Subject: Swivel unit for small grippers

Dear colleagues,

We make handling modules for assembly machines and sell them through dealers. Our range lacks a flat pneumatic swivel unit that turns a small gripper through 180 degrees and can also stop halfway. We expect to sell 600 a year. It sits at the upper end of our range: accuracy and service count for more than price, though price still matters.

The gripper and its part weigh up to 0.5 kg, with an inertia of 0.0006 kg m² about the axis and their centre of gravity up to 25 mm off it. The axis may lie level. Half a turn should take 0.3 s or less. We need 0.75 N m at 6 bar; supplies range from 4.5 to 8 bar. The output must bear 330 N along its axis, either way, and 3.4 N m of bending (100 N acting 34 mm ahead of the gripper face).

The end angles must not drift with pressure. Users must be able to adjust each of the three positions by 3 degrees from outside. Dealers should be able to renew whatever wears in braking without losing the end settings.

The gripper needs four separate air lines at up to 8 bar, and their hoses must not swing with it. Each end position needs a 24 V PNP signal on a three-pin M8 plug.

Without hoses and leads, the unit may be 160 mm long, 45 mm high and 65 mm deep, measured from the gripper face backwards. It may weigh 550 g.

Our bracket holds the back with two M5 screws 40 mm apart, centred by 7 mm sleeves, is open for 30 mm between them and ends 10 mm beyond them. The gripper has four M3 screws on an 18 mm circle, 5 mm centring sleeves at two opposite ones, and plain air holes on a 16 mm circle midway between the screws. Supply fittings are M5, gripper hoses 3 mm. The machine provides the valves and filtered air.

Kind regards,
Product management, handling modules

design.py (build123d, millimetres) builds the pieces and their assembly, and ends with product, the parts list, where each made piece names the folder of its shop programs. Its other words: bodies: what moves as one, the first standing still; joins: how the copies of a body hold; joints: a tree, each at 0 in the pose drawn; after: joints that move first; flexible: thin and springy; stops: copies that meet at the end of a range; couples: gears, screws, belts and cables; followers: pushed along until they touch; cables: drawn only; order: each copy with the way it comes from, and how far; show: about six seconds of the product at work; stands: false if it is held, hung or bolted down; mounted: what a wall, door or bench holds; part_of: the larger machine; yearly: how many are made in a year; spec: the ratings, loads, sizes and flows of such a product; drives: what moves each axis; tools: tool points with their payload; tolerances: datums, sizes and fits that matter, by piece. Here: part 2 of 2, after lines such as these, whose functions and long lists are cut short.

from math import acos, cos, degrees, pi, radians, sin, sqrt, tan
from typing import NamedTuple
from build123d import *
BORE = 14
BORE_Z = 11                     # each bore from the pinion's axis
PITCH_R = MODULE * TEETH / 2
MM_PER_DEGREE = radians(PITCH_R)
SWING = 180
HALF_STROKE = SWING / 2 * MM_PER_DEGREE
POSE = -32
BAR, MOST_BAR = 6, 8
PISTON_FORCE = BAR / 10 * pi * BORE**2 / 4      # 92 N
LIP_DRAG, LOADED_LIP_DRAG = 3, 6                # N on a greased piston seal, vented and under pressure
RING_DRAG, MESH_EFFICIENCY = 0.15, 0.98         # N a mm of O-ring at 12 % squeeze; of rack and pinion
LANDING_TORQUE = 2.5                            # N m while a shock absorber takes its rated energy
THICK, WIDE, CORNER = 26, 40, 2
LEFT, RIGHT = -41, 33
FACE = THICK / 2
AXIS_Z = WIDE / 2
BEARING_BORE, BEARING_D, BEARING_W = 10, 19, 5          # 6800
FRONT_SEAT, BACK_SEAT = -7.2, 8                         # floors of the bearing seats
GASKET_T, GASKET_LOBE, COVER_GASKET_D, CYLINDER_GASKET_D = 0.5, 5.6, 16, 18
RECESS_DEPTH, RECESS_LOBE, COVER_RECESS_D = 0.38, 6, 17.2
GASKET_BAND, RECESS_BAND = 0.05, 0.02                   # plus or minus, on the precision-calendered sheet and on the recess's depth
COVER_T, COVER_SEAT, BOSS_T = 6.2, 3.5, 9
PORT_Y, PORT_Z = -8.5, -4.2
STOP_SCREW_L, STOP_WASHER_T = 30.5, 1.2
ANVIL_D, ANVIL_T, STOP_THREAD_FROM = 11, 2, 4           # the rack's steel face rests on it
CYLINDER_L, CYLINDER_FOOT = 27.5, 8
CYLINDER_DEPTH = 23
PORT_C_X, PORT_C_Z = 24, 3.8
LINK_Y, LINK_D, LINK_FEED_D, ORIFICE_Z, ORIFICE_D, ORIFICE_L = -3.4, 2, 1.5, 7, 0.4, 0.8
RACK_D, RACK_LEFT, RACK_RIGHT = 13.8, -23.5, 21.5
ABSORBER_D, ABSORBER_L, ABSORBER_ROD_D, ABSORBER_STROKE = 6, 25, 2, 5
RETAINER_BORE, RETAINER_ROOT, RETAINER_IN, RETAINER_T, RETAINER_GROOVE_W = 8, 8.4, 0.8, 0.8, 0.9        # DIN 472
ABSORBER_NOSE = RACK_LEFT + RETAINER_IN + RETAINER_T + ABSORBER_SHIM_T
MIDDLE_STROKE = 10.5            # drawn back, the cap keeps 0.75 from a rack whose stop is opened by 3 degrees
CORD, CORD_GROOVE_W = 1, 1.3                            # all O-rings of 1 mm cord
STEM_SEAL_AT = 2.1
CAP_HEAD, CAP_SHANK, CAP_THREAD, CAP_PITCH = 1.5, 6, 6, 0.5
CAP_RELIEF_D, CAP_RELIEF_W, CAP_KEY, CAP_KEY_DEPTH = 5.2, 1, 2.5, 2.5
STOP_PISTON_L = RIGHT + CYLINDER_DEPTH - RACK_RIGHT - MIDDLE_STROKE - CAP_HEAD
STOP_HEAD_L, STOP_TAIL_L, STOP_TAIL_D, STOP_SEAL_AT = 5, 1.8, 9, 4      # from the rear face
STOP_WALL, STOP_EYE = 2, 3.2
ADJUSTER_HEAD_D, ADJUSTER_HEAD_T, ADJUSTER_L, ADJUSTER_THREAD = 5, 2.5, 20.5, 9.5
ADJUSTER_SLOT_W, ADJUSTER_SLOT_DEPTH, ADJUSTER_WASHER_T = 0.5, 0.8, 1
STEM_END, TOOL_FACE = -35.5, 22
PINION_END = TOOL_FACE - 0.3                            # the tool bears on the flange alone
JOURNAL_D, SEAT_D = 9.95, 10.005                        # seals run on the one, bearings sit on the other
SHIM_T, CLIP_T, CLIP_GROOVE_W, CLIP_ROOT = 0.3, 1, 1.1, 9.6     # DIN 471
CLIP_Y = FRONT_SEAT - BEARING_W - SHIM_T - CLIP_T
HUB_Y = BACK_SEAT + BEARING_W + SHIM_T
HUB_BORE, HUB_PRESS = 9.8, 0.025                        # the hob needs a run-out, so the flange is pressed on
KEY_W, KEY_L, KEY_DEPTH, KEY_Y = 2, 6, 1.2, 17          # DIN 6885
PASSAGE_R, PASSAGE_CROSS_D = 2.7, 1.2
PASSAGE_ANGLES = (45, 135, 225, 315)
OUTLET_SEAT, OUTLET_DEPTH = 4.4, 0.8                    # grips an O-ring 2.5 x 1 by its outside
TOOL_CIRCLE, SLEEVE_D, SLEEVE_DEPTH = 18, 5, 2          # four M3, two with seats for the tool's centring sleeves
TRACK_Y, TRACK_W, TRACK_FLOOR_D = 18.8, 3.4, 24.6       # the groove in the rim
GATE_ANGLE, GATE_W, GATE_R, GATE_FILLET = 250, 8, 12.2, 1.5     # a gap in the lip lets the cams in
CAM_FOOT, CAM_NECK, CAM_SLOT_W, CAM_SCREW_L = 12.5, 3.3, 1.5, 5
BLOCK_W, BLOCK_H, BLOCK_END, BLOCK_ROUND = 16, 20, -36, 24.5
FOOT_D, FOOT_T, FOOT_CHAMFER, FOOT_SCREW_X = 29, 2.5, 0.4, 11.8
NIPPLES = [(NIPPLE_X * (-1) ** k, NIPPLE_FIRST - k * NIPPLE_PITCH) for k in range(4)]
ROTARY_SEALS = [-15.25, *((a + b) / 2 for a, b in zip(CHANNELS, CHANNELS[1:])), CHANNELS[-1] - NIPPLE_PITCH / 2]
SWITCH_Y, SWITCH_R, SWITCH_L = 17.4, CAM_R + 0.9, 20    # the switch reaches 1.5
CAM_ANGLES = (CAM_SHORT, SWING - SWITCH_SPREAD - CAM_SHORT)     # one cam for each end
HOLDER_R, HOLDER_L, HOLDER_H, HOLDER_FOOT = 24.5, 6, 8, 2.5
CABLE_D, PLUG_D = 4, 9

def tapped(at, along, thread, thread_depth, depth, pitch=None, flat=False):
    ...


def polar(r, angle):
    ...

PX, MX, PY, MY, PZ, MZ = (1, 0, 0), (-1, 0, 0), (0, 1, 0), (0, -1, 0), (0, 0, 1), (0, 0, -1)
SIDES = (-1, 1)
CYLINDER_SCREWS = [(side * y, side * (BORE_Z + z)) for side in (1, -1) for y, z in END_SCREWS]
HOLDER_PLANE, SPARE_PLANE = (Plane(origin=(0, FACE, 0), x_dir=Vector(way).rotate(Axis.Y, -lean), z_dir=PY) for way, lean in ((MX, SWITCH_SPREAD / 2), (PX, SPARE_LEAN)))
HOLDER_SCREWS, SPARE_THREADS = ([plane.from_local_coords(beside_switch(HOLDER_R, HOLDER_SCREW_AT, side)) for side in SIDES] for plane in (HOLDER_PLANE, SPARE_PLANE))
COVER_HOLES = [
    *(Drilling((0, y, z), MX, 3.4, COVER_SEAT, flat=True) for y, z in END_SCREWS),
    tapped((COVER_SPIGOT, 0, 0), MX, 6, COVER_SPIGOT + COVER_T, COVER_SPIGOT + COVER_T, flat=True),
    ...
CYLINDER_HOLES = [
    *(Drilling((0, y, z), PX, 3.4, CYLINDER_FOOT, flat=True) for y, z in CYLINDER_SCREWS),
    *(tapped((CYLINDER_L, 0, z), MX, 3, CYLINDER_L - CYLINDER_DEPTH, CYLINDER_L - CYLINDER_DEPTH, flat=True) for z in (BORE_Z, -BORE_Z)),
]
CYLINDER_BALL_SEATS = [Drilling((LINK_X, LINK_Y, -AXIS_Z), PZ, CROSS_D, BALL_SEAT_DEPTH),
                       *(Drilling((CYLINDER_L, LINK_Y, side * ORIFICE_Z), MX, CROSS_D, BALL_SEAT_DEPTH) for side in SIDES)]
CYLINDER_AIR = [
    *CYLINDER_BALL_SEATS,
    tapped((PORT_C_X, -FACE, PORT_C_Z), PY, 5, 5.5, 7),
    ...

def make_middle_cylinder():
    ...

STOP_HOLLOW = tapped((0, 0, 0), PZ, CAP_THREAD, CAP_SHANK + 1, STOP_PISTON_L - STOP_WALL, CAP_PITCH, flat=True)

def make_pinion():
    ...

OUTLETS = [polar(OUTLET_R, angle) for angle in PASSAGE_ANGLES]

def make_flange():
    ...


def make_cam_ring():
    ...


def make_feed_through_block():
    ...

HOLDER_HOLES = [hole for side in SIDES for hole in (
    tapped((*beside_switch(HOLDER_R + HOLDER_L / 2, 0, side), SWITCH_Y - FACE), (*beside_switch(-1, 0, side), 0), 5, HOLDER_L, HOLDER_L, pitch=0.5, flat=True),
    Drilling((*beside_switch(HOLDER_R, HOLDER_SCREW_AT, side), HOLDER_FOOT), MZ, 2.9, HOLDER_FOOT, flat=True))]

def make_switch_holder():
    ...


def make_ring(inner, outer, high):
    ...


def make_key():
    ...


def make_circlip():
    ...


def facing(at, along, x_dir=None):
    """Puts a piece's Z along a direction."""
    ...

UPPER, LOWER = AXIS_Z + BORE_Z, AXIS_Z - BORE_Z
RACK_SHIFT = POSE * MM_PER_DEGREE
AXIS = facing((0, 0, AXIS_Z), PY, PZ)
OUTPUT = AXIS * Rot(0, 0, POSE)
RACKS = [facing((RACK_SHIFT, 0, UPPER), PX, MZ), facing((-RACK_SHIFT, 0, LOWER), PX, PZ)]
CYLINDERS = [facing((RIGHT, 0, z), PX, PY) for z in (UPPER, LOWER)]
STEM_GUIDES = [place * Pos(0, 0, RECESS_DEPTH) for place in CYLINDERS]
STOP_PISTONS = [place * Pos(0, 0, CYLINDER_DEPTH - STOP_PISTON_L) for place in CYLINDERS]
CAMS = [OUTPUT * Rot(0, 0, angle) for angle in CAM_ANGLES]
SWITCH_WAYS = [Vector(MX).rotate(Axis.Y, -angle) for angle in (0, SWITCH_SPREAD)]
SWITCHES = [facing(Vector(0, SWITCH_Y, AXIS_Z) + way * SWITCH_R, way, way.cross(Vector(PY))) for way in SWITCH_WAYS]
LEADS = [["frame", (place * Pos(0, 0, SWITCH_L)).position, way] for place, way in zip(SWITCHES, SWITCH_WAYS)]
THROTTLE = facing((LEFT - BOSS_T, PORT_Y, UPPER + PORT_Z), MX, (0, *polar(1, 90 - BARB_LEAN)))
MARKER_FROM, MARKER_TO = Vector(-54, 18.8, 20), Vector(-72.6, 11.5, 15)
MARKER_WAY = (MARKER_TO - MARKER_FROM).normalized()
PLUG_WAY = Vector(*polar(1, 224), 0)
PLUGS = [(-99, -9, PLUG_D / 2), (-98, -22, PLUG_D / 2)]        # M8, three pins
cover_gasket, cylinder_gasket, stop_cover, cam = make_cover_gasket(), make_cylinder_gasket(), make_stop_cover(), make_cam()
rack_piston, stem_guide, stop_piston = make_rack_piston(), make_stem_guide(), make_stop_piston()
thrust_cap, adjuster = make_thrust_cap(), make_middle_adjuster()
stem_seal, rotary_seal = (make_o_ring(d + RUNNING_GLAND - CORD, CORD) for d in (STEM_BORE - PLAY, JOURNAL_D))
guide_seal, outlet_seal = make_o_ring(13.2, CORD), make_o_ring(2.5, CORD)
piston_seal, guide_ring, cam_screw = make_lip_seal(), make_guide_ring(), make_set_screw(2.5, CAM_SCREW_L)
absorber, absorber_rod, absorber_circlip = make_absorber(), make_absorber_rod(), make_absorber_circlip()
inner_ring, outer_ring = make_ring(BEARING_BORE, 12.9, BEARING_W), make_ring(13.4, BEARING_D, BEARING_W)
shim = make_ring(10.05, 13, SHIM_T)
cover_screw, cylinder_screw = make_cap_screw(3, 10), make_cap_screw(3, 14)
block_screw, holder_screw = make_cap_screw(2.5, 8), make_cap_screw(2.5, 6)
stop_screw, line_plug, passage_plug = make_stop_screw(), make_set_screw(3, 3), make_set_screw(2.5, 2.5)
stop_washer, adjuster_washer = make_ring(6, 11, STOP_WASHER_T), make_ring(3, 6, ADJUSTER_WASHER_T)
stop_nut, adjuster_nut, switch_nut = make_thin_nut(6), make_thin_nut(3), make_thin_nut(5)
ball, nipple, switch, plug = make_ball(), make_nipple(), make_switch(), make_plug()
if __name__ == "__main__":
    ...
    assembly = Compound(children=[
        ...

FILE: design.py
        *[place * Pos(0, 0, RACK_LEFT + RETAINER_IN) * absorber_circlip for place in RACKS],  # Absorber circlip
        OUTPUT * make_pinion(),  # Pinion-1
        OUTPUT * Pos(HUB_BORE / 2 - KEY_DEPTH, 0, KEY_Y) * make_key(),  # Key-1
        OUTPUT * make_flange(),  # Flange-1
        OUTPUT * make_cam_ring(),  # Cam ring-1
        *[place * cam for place in CAMS],  # Cam
        *[place * facing((TRACK_FLOOR_D / 2 + CAM_SCREW_L, 0, TRACK_Y), PX) * cam_screw for place in CAMS],  # Cam screw
        *[OUTPUT * Pos(x, y, TOOL_FACE - OUTLET_DEPTH + CORD / 2) * outlet_seal for x, y in OUTLETS],  # Outlet seal
        *[OUTPUT * facing((*polar(PASSAGE_R, angle), y), way) * passage_plug for y, way in ((STEM_END, MZ), (PINION_END, PZ)) for angle in PASSAGE_ANGLES],  # Passage plug
        *[OUTPUT * Pos(0, 0, y) * inner_ring for y in (BACK_SEAT, FRONT_SEAT - BEARING_W)],  # Bearing inner ring
        *[AXIS * Pos(0, 0, y) * outer_ring for y in (BACK_SEAT, FRONT_SEAT - BEARING_W)],  # Bearing outer ring
        *[OUTPUT * Pos(0, 0, y) * shim for y in (HUB_Y - SHIM_T, CLIP_Y + CLIP_T)],  # Shim
        OUTPUT * Pos(0, 0, CLIP_Y) * make_circlip(),  # Circlip-1
        AXIS * make_feed_through_block(),  # Feed-through block-1
        *[AXIS * Pos(0, 0, y) * rotary_seal for y in ROTARY_SEALS],  # Rotary seal
        *[facing((x, -FACE - FOOT_T, AXIS_Z), MY) * block_screw for x in (-FOOT_SCREW_X, FOOT_SCREW_X)],  # Block screw
        *[Pos(x, y, AXIS_Z + BLOCK_H / 2) * Rot(0, 0, 30) * nipple for x, y in NIPPLES],  # Nipple
        Pos(RIGHT, 0, AXIS_Z) * make_middle_cylinder(),  # Middle cylinder-1
        *[facing((RIGHT + CYLINDER_FOOT, y, AXIS_Z + z), PX) * cylinder_screw for y, z in CYLINDER_SCREWS],  # Cylinder screw
        *[place * stem_guide for place in STEM_GUIDES],  # Stem guide
        *[place * Pos(0, 0, STEM_SEAL_AT) * stem_seal for place in STEM_GUIDES],  # Stem seal
        *[place * Pos(0, 0, STEM_SEAL_AT) * guide_seal for place in STEM_GUIDES],  # Guide seal
        *[place * stop_piston for place in STOP_PISTONS],  # Stop piston
        *[place * thrust_cap for place in STOP_PISTONS],  # Thrust cap
        *[place * Pos(0, 0, STOP_PISTON_L - STOP_SEAL_AT) * piston_seal for place in STOP_PISTONS],  # Stop piston seal
        *[place * Pos(0, 0, CYLINDER_DEPTH - STOP_WALL - MIDDLE_STROKE) * adjuster for place in CYLINDERS],  # Middle adjuster
        *[place * Pos(0, 0, CYLINDER_L) * adjuster_washer for place in CYLINDERS],  # Adjuster washer
        *[place * Pos(0, 0, CYLINDER_L + ADJUSTER_WASHER_T) * adjuster_nut for place in CYLINDERS],  # Adjuster nut
        Pos(0, 0, AXIS_Z) * HOLDER_PLANE.location * make_switch_holder(),  # Switch holder-1
        *[facing(at + Vector(0, HOLDER_FOOT, AXIS_Z), PY) * holder_screw for at in HOLDER_SCREWS],  # Holder screw
        *[place * switch for place in SWITCHES],  # Switch
        *[place * Pos(0, 0, HOLDER_R + HOLDER_L / 2 - SWITCH_R) * switch_nut for place in SWITCHES],  # Switch nut
        facing(MARKER_FROM, MARKER_WAY) * make_ring(CABLE_D + 0.1, CABLE_D + 0.7, (MARKER_TO - MARKER_FROM).length),  # Marker sleeve-1
        *[facing(at, PLUG_WAY) * plug for at in PLUGS],  # Switch plug
    ])


def copies(name, *numbers):
    return [f"{name}-{n}" for n in numbers]


def put(names, way, travel, **more):
    return {"put": [names] if isinstance(names, str) else names, "from": list(way), "travel": travel, **more}


def turned(way, angle=0):
    """A direction of the output's own frame, as it stands, or of what sits at an angle on it."""
    return list(Vector(way).rotate(Axis.Y, POSE + angle))


def male(d, pitch, start, end):
    return [{"male": True, "d": d, "pitch": pitch, "from": [0, 0, start], "to": [0, 0, end]}]


def female(holes):
    return [{"male": False, "d": h.thread, "pitch": round(h.thread - h.d, 2), "from": h.at, "to": Vector(h.at) + Vector(h.along) * h.thread_depth} for h in holes if h.thread]


def torque(bar):
    """N m at the flange with both racks driving, after the drag of their seals and of the feed-through's."""
    racks = 2 * (PISTON_FORCE * bar / BAR - LIP_DRAG - LOADED_LIP_DRAG) * PITCH_R * MESH_EFFICIENCY
    feed_through = len(ROTARY_SEALS) * RING_DRAG * pi * JOURNAL_D**2 / 2
    return round((racks - feed_through) / 1000, 2)


def rack_steps(n):
    """No seal crosses the pinion's window, and each enters its bore heel first: the rack goes in with its left seal only,
    is pushed on until its right groove stands out of the housing, takes the right seal there, and is drawn back."""
    seals, rings = copies("Rack seal", 2 * n - 1, 2 * n), copies("Guide ring", 2 * n - 1, 2 * n)
    return [
        {"group": f"rack {n}", "steps": [
            {"put": [f"Rack piston-{n}"]}, put(rings[0], MX, 10), put(rings[1], PX, 10), put(seals[0], MX, 10)]},
        put(f"@rack {n}", MX, 70), put(seals[1], PX, 25),
    ]


def absorber_steps(n):
    """The absorber goes in, and is changed, through the open end of its bore: only that bore's stop cover is off, and the rack stays in mesh."""
    return [put([f"Shock absorber-{n}", f"Absorber rod-{n}"], MX, 55), put(f"Absorber shim-{n}", MX, 30), put(f"Absorber circlip-{n}", MX, 30)]


def middle_stop_groups(n):
    return [
        {"group": f"stop piston {n}", "steps": [{"put": [f"Stop piston-{n}"]}, put(f"Stop piston seal-{n}", PX, 10)]},
        {"group": f"stem guide {n}", "steps": [{"put": [f"Stem guide-{n}"]}, put(f"Stem seal-{n}", PX, 10), put(f"Guide seal-{n}", PX, 10)]},
    ]


def middle_stop_steps(n):
    """The adjuster is screwed in through the open stem. The stem is then drawn out and held in soft jaws while its cap is screwed in."""
    return [put(f"@stop piston {n}", MX, 30), put(f"Middle adjuster-{n}", MX, 40), put(f"Thrust cap-{n}", MX, 10), put(f"@stem guide {n}", MX, 15)]


def cam_steps(n, angle):
    """The cam comes in by the gate and slides round to its place."""
    to_gate = {"at": [0, 0, AXIS_Z], "axis": PY, "angle": (GATE_ANGLE - angle + 180) % 360 - 180}
    return [put(f"Cam-{n}", PY, 10, turn=to_gate), put(f"Cam screw-{n}", turned(PZ, angle), 10)]


HARD_ANODISED = "aluminium 6061-T6"
LEVELS = ((1, "upper"), (2, "lower"))
LOW_END, HIGH_END = -SWING / 2 - POSE, SWING / 2 - POSE
RACK_LOW, RACK_MIDDLE, RACK_HIGH = -HALF_STROKE - RACK_SHIFT, -RACK_SHIFT, HALF_STROKE - RACK_SHIFT
NBR = {"material": "rubber NBR", "finish": "black rubber"}
BLACK = {"finish": "blackened steel"}
LIP_SEAL = {"bought": "pneumatic piston lip seal 14x11x1.6, 10 bar", **NBR}
ABSORBER = {"bought": "hydraulic shock absorber cartridge 6x25 with return spring, stroke 5 mm, 1.5 J, for a pressure chamber to 10 bar",
            "material": "stainless steel 303", "finish": "stainless steel"}

product = {
    "name": "Flat pneumatic swivel unit, size 14, with middle stop and four air passages",
    "yearly": 600,
    "pieces": {
        "Housing": {"folder": "housing", "material": HARD_ANODISED, "finish": "#776b50 anodised aluminium"},
        "Stop cover": {"folder": "stop_cover", "material": HARD_ANODISED, "finish": "#706651 anodised aluminium", "threads": female(COVER_HOLES)},
        "Middle cylinder": {"folder": "middle_cylinder", "material": HARD_ANODISED, "finish": "#8d8762 anodised aluminium", "threads": female(CYLINDER_HOLES + CYLINDER_AIR)},
        "Feed-through block": {"folder": "feed_through_block", "material": HARD_ANODISED, "finish": "#43392c anodised aluminium"},
        "Switch holder": {"folder": "switch_holder", "material": HARD_ANODISED, "finish": "#43392c anodised aluminium", "threads": female(HOLDER_HOLES)},
        "Name plate": {"folder": "name_plate", "material": "aluminium 5052-H32", "finish": "#0c47a8 paint"},
        "Cover gasket": {"folder": "cover_gasket", **NBR},
        "Cylinder gasket": {"folder": "cylinder_gasket", **NBR},
        "Rack piston": {"folder": "rack_piston", "material": "case-hardening steel 16MnCr5", "finish": "steel"},
        "Pinion": {"folder": "pinion", "material": "case-hardening steel 16MnCr5", "finish": "steel"},
        "Flange": {"folder": "flange", "material": "alloy steel 42CrMo4", "finish": "nickel"},
        "Cam ring": {"folder": "cam_ring", "material": "alloy steel 42CrMo4", "finish": "nickel"},
        "Cam": {"folder": "cam", "material": "free-cutting steel 11SMnPb30", "finish": "nickel"},
        "Stop screw": {"folder": "stop_screw", "material": "alloy steel 42CrMo4", "finish": "steel", "threads": male(6, 1, STOP_THREAD_FROM, STOP_SCREW_L)},
        "Stem guide": {"folder": "stem_guide", "material": "phosphor bronze", "finish": "bronze"},
        "Stop piston": {"folder": "stop_piston", "material": "stainless steel 303", "finish": "stainless steel", "threads": female([STOP_HOLLOW])},
        "Thrust cap": {"folder": "thrust_cap", "material": "alloy steel 42CrMo4", "finish": "steel", "threads": male(CAP_THREAD, CAP_PITCH, CAP_RELIEF_W, CAP_SHANK)},
        "Middle adjuster": {"folder": "middle_adjuster", "material": "alloy steel 42CrMo4", "finish": "steel",
                            "threads": male(3, 0.5, ADJUSTER_L - ADJUSTER_THREAD, ADJUSTER_L)},
        # The bearings are 6800-2RS; their balls and seals aren't drawn
        "Bearing inner ring": {"bought": "BEARING 6800"},
        "Bearing outer ring": {"bought": "BEARING 6800"},
        "Circlip": {"bought": "circlip DIN 471 10x1", "material": "spring steel", "flexible": True, **BLACK},
        # The shim under the circlip is picked from 0.1 to 0.5, in steps of 0.02, to take up the bearings' play
        "Shim": {"bought": "shim ring 10x13x0.3", "material": "spring steel", "finish": "steel"},
        "Key": {"bought": "parallel key DIN 6885 A 2x2x6", "material": "steel C45", "finish": "steel"},
        "Cover screw": {"bought": "ISO4762 M3x10", **BLACK},
        "Cylinder screw": {"bought": "ISO4762 M3x14", **BLACK},
        "Block screw": {"bought": "ISO4762 M2.5x8", **BLACK},
        "Holder screw": {"bought": "ISO4762 M2.5x6", **BLACK},
        "Cam screw": {"bought": "ISO4026 M2.5x5", **BLACK},
        "Line plug": {"bought": "ISO4026 M3x3"},
        "Passage plug": {"bought": "ISO4026 M2.5x2.5"},
        "Sealing ball": {"bought": "BALL 2.5"},
        "Stop nut": {"bought": "ISO4035 M6", "finish": "nickel"},
        "Adjuster nut": {"bought": "ISO4035 M3"},
        "Switch nut": {"bought": "sensor lock nut M5x0.5, 7 across flats", "material": "brass C360", "finish": "nickel",
                       "threads": female([tapped((0, 0, 0), PZ, 5, 2.5, 2.5, 0.5)])},
        "Stop washer": {"bought": "thread sealing washer M6, steel with NBR lip", "material": "mild steel S235", "finish": "zinc steel"},
        "Adjuster washer": {"bought": "thread sealing washer M3, steel with NBR lip", "material": "mild steel S235", "finish": "zinc steel"},
        "Rack seal": LIP_SEAL,
        "Stop piston seal": LIP_SEAL,
        "Stem seal": {"bought": "ORING 8x1", **NBR},
        "Guide seal": {"bought": "ORING 13x1", **NBR},
        "Rotary seal": {"bought": "ORING 10x1", **NBR},
        "Outlet seal": {"bought": "ORING 2.5x1", **NBR},
        "Guide ring": {"bought": "slit piston guide ring 14x12x1.5, filled PTFE", "material": "PTFE", "finish": "dark green plastic", "flexible": True},
        "Shock absorber": {**ABSORBER, "grams": 3.5},
        "Absorber rod": {**ABSORBER, "grams": 0.5},
        "Absorber shim": {"bought": "shim ring 3x8x0.5", "material": "spring steel", "finish": "steel"},
        "Absorber circlip": {"bought": "circlip DIN 472 8x0.8", "material": "spring steel", "flexible": True, **BLACK},
        "Nipple": {"bought": "barbed hose nipple M3 with sealing ring", "material": "brass C360", "finish": "nickel", "grams": 0.6, "threads": male(3, 0.5, 0, -2.2)},
        "Throttle": {"bought": "one-way flow control elbow M5 for 3 mm hose, 10 bar", "material": "brass C360", "finish": "nickel", "grams": 13, "threads": male(5, 0.8, 0, -3.5)},
        "Throttle seal": {"bought": "sealing washer M5, polyamide", "material": "PA6", "finish": "light grey plastic"},
        # A switch comes with its lead, marker sleeve and moulded plug already on it; they are listed and fitted apart
        "Switch": {"bought": "inductive proximity sensor M5x0.5, range 1.5 mm, 24 V 0.2 W, PNP, three-wire lead", "material": "stainless steel 303", "finish": "stainless steel", "grams": 3,
                   "threads": male(5, 0.5, 0, SWITCH_L - 3)},
        "Switch plug": {"bought": "moulded cable plug M8, 3 pins, keyed", "material": "PA6", "finish": "black plastic", "grams": 5},
        "Marker sleeve": {"bought": "clear cable marker sleeve 4x20", "material": "PVC", "finish": "clear", "grams": 0.1},
    },
    # Each recess's floor is held to the joint face beside it
    "tolerances": {
        piece: {"general": "ISO 2768-mK", "datums": [[x, FACE - CORNER, 0], *([x + CYLINDER_FOOT, 0, side * (BORE_Z + BORE / 2)] for side in SIDES)],
                "features": [{"at": [x + RECESS_DEPTH, 0, side * (BORE_Z - COVER_GASKET_D / 2)], "place": RECESS_BAND} for side in SIDES]}
        for piece, x in (("Housing", LEFT), ("Middle cylinder", 0))},
    "bodies": {
        "frame": ["Housing-1"],
        "output": ["Pinion-1", "Key-1", "Flange-1", "Cam ring-1", *copies("Cam", 1, 2), *copies("Cam screw", 1, 2), "Circlip-1", *copies("Outlet seal", 1, 2, 3, 4),
                   *copies("Passage plug", *range(1, 9)), *copies("Bearing inner ring", 1, 2), *copies("Shim", 1, 2)],
        **{f"{level} rack": [f"Rack piston-{n}", f"Shock absorber-{n}", f"Absorber shim-{n}", f"Absorber circlip-{n}",
                             *copies("Rack seal", 2 * n - 1, 2 * n), *copies("Guide ring", 2 * n - 1, 2 * n)] for n, level in LEVELS},
        **{f"{level} absorber rod": [f"Absorber rod-{n}"] for n, level in LEVELS},
        **{f"{level} stop piston": [f"Stop piston-{n}", f"Thrust cap-{n}", f"Stop piston seal-{n}"] for n, level in LEVELS},
    },
    "joins": [
        ["Name plate-1", "Housing-1", "glue"],
        # Keyed, and pressed home on shim and bearing with anaerobic compound, which also seals round the four cross holes
        ["Flange-1", "Pinion-1", "press"],
        ["Cam ring-1", "Flange-1", "press"],
        ["Circlip-1", "Pinion-1", "snap"],
        *([f"Absorber circlip-{n}", f"Rack piston-{n}", "snap"] for n in (1, 2)),
        *([f"Bearing inner ring-{n}", "Pinion-1", "press"] for n in (1, 2)),
        *([f"Sealing ball-{n}", piece, "press"] for n, piece in enumerate(("Stop cover-1", "Stop cover-2", *["Middle cylinder-1"] * len(CYLINDER_BALL_SEATS)), 1)),
        *([seal, "Flange-1", "press"] for seal in copies("Outlet seal", 1, 2, 3, 4)),
        # These are screwed in with thread sealant
        *([plug, "Housing-1", "glue"] for plug in copies("Line plug", 1, 2)),
        *([plug, "Pinion-1", "glue"] for plug in copies("Passage plug", *range(1, 9))),
        *([f"Thrust cap-{n}", f"Stop piston-{n}", "glue"] for n in (1, 2)),
    ],
    # The stop screws move each end, and the adjusters the middle, by 3 degrees or more either way; they stand as set
    "joints": [
        {"name": "swivel", "type": "hinge", "on": "frame", "moves": "output", "at": [0, 0, AXIS_Z], "axis": PY, "range": [LOW_END, HIGH_END]},
        *({"name": f"{level} rack", "type": "slide", "on": "frame", "moves": f"{level} rack", "at": [0, 0, z], "axis": way,
           "range": [RACK_LOW, RACK_HIGH]} for level, z, way in (("upper", UPPER, PX), ("lower", LOWER, MX))),
        *({"name": f"{level} middle stop", "type": "slide", "on": "frame", "moves": f"{level} stop piston", "at": [RIGHT, 0, z], "axis": MX,
           "range": [0, MIDDLE_STROKE], "after": {"upper rack": RACK_MIDDLE}} for level, z in (("upper", UPPER), ("lower", LOWER))),
        *({"name": f"{level} absorber", "type": "slide", "on": f"{level} rack", "moves": f"{level} absorber rod", "at": (place * Pos(0, 0, ABSORBER_NOSE)).position,
           "axis": PX, "range": [0, ABSORBER_STROKE]} for (n, level), place in zip(LEVELS, RACKS)),
    ],
    "followers": [{"joint": f"{level} absorber", "between": [f"Absorber rod-{n}", f"Stop screw-{n}"], "toward": -1} for n, level in LEVELS],
    "couples": [
        {"follows": "swivel", "drive": "upper rack", "ratio": 1 / MM_PER_DEGREE, "between": ["Pinion-1", "Rack piston-1"]},
        {"follows": "lower rack", "drive": "swivel", "ratio": MM_PER_DEGREE, "between": ["Rack piston-2", "Pinion-1"]},
    ],
    "stops": [
        {"joint": "upper rack", "at": RACK_LOW, "between": ["Rack piston-1", "Stop screw-1"]},
        {"joint": "upper rack", "at": RACK_HIGH, "between": ["Rack piston-2", "Stop screw-2"]},
        *({"joint": f"{level} middle stop", "at": at, "between": [f"Stop piston-{n}", stop]}
          for n, level in LEVELS for at, stop in ((0, "Middle cylinder-1"), (MIDDLE_STROKE, f"Middle adjuster-{n}"))),
    ],
    # Newtons after seal friction, rated at 6 bar, peak at 8 bar. Both racks drive each swing: 0.86 N m at the flange at 6 bar.
    # One stop piston drives to the middle against every seal: 0.30 N m at 6 bar, 0.16 at 4.5 bar.
    # The stop pistons act one way only; the racks and the air in their chambers push them back
    "drives": [
        *({"joint": f"{level} rack", "by": ["Housing-1", f"Rack piston-{n}"], "rated": 80, "peak": 110, "speed": 94, "brake": False}
          for n, level in LEVELS),
        *({"joint": f"{level} middle stop", "by": ["Middle cylinder-1", f"Stop piston-{n}"], "rated": 80, "peak": 110, "speed": 100, "brake": False}
          for n, level in LEVELS),
    ],
    "tools": [{"on": "Flange-1", "at": [0, TOOL_FACE, AXIS_Z], "payload_kg": 0.5}],
    # Air, 4.5 to 8 bar, from three 3/2 valves of the machine: A and B in the stop covers, C in the middle cylinder.
    # The machine's emergency stop vents them. There is no motor, brake or board.
    # The throttle on A meters the air out of one swing; B needs a second in its line. Both are set for 0.1 J of motion in the load.
    # To the middle: C is fed as A or B is vented, so that the throttle meters this move too. The middle is held by air, not locked.
    # Out of the middle, and after a stop: A and B are both filled first, then C and one of them are vented.
    # One rail, 24 V DC at 20 mA from the machine's controller: each three-wire lead (+24 V, 0 V, signal) feeds one end switch
    # and takes its signal to an input there. Switch-1 sees Cam-1 at the low end, Switch-2 sees Cam-2 at the high end.
    "cables": [
        {"d": CABLE_D, "finish": "black rubber", "through": [
            LEADS[0], ["frame", MARKER_FROM, MARKER_WAY], ["frame", MARKER_TO, MARKER_WAY],
            ["frame", [-84.5, 4, 9], [-0.72, -0.55, -0.42]], ["frame", PLUGS[0], PLUG_WAY]]},
        {"d": CABLE_D, "finish": "black rubber", "through": [
            LEADS[1], ["frame", [-48, 15.5, 2], [-1, -0.4, 0]],
            ["frame", [-70, 3.8, 2], [-1, -0.6, 0]], ["frame", [-85.5, -8.5, 3], [-0.74, -0.66, 0.1]], ["frame", PLUGS[1], PLUG_WAY]]},
    ],
    # Cap screws and the cams' set screws go in with medium threadlocker; bores, teeth and seals are greased. The flat gaskets go in dry, on degreased faces.
    "order": [
        {"put": ["Housing-1"]},
        put(copies("Line plug", 1, 2), MZ, 10),
        *rack_steps(1), *rack_steps(2),
        {"group": "flange", "steps": [{"put": ["Flange-1"]}, put("Cam ring-1", MY, 10)]},
        {"group": "pinion", "steps": [
            {"put": ["Pinion-1"]}, put(copies("Passage plug", 1, 2, 3, 4), MY, 10), put(copies("Passage plug", 5, 6, 7, 8), PY, 10),
            put(["Bearing inner ring-1", "Bearing outer ring-1"], PY, 20), put("Shim-1", PY, 15), put("Key-1", turned(PZ), 10), put("@flange", PY, 15)]},
        put("@pinion", PY, 55),
        # A sleeve that bears on both rings presses this bearing in, until its outer ring meets the seat's floor
        put(["Bearing inner ring-2", "Bearing outer ring-2"], MY, 35), put("Shim-2", MY, 30), put("Circlip-1", MY, 30),
        {"group": "block", "steps": [{"put": ["Feed-through block-1"]}, *(put(f"Rotary seal-{n}", MY, 30) for n in range(1, 6))]},
        put("@block", MY, 30), put(copies("Block screw", 1, 2), MY, 35), put(copies("Nipple", 1, 2, 3, 4), PZ, 15),
        *absorber_steps(1), *absorber_steps(2),
        *({"group": f"cover {n}", "steps": [{"put": [f"Stop cover-{n}"]}, put(f"Sealing ball-{n}", MY, 10), put(f"Stop screw-{n}", PX, 35)]} for n in (1, 2)),
        put(copies("Cover gasket", 1, 2), MX, 10), put("@cover 1", MX, 15), put("@cover 2", MX, 15),
        put(copies("Cover screw", *range(1, 7)), MX, 20),
        put(copies("Stop washer", 1, 2), MX, 25), put(copies("Stop nut", 1, 2), MX, 25),
        *middle_stop_groups(1), *middle_stop_groups(2),
        {"group": "middle stop", "steps": [
            {"put": ["Middle cylinder-1"]}, put("Sealing ball-3", MZ, 10), put(copies("Sealing ball", 4, 5), PX, 10), *middle_stop_steps(1), *middle_stop_steps(2),
            put(copies("Adjuster washer", 1, 2), PX, 10), put(copies("Adjuster nut", 1, 2), PX, 10), put(copies("Cylinder gasket", 1, 2), MX, 10)]},
        put("@middle stop", PX, 15),
        put(copies("Cylinder screw", *range(1, 7)), PX, 40),
        *(step for n, angle in enumerate(CAM_ANGLES, 1) for step in cam_steps(n, angle)), put(copies("Outlet seal", 1, 2, 3, 4), PY, 10),
        *({"group": f"switch {n}", "steps": [{"put": [f"Switch-{n}"]}, put(f"Switch nut-{n}", -way, 15)]} for n, way in enumerate(SWITCH_WAYS, 1)),
        {"group": "switches", "steps": [{"put": ["Switch holder-1"]}, *(put(f"@switch {n}", way, 15) for n, way in enumerate(SWITCH_WAYS, 1))]},
        put("@switches", PY, 15), put(copies("Holder screw", 1, 2), PY, 15),
        put("Throttle seal-1", MX, 25), put("Throttle-1", MX, 25), put("Name plate-1", PZ, 10),
        put("Marker sleeve-1", MARKER_WAY, 25), put(copies("Switch plug", 1, 2), PZ, 15),
    ],
    "show": [
        {"move": {"upper rack": RACK_LOW}, "seconds": 0.8},
        {"move": {"upper rack": RACK_HIGH}, "seconds": 1.3},
        {"move": {"upper rack": RACK_MIDDLE, "upper middle stop": MIDDLE_STROKE, "lower middle stop": MIDDLE_STROKE}, "seconds": 1},
        {"move": {"upper rack": RACK_MIDDLE}, "seconds": 0.6},
        {"move": {"upper rack": RACK_LOW, "upper middle stop": 0, "lower middle stop": 0}, "seconds": 1},
        {"move": {"upper rack": RACK_HIGH}, "seconds": 1.3},
    ],
    "stands": False,
    "mounted": ["Housing-1"],
    "part_of": "assembly machine",
    "spec": {
        "grams": 460,
        "volts": 24,
        "flows": [
            {"of": "air", "bar": MOST_BAR, "in": (THROTTLE * Pos(11, 0, 10.3)).position, "out": [RIGHT - 3, 0, LOWER], "bore": 1.5},
            {"of": "air", "bar": MOST_BAR, "in": [LEFT - BOSS_T + 1, PORT_Y, LOWER + PORT_Z], "out": [RIGHT - 3, 0, UPPER], "bore": 1.5},
            *({"of": "air", "bar": MOST_BAR, "in": [RIGHT + PORT_C_X, 1 - FACE, AXIS_Z + PORT_C_Z],
               "out": [RIGHT + CYLINDER_DEPTH - 1, 0, AXIS_Z + side * (BORE_Z + 5.75)], "bore": ORIFICE_D} for side in SIDES),
            *({"of": "air", "bar": MOST_BAR, "in": [x, y, AXIS_Z + BLOCK_H / 2 + 8], "out": (OUTPUT * Pos(*outlet, TOOL_FACE - OUTLET_DEPTH)).position, "bore": 1}
              for (x, y), outlet in zip(NIPPLES, OUTLETS)),
        ],
        # The force of both racks is given at the upper one
        "work": [{"drive": "upper rack", "by": "fluid", "out": "swivel", "travel": SWING, "newtons": 1000 * torque(BAR), "rated": round(2 * PISTON_FORCE)}],
        "loads": [{"on": "Flange-1", "newtons": 330, "way": PY}, {"on": "Flange-1", "newtons": 330, "way": MY},
                  {"on": "Flange-1", "newtons": 100, "way": MZ, "at": [0, TOOL_FACE + 34, AXIS_Z]},      # 3.4 N m of bending
                  {"joint": "swivel", "newton_metres": LANDING_TORQUE}, {"in": "Housing-1", "bar": MOST_BAR}, {"in": "Middle cylinder-1", "bar": MOST_BAR}],
        "mates": [["Housing-1", "M5"], ["Flange-1", f"PCD {TOOL_CIRCLE}"], ["Stop cover-2", "M5"], ["Middle cylinder-1", "M5"]],
    },
}
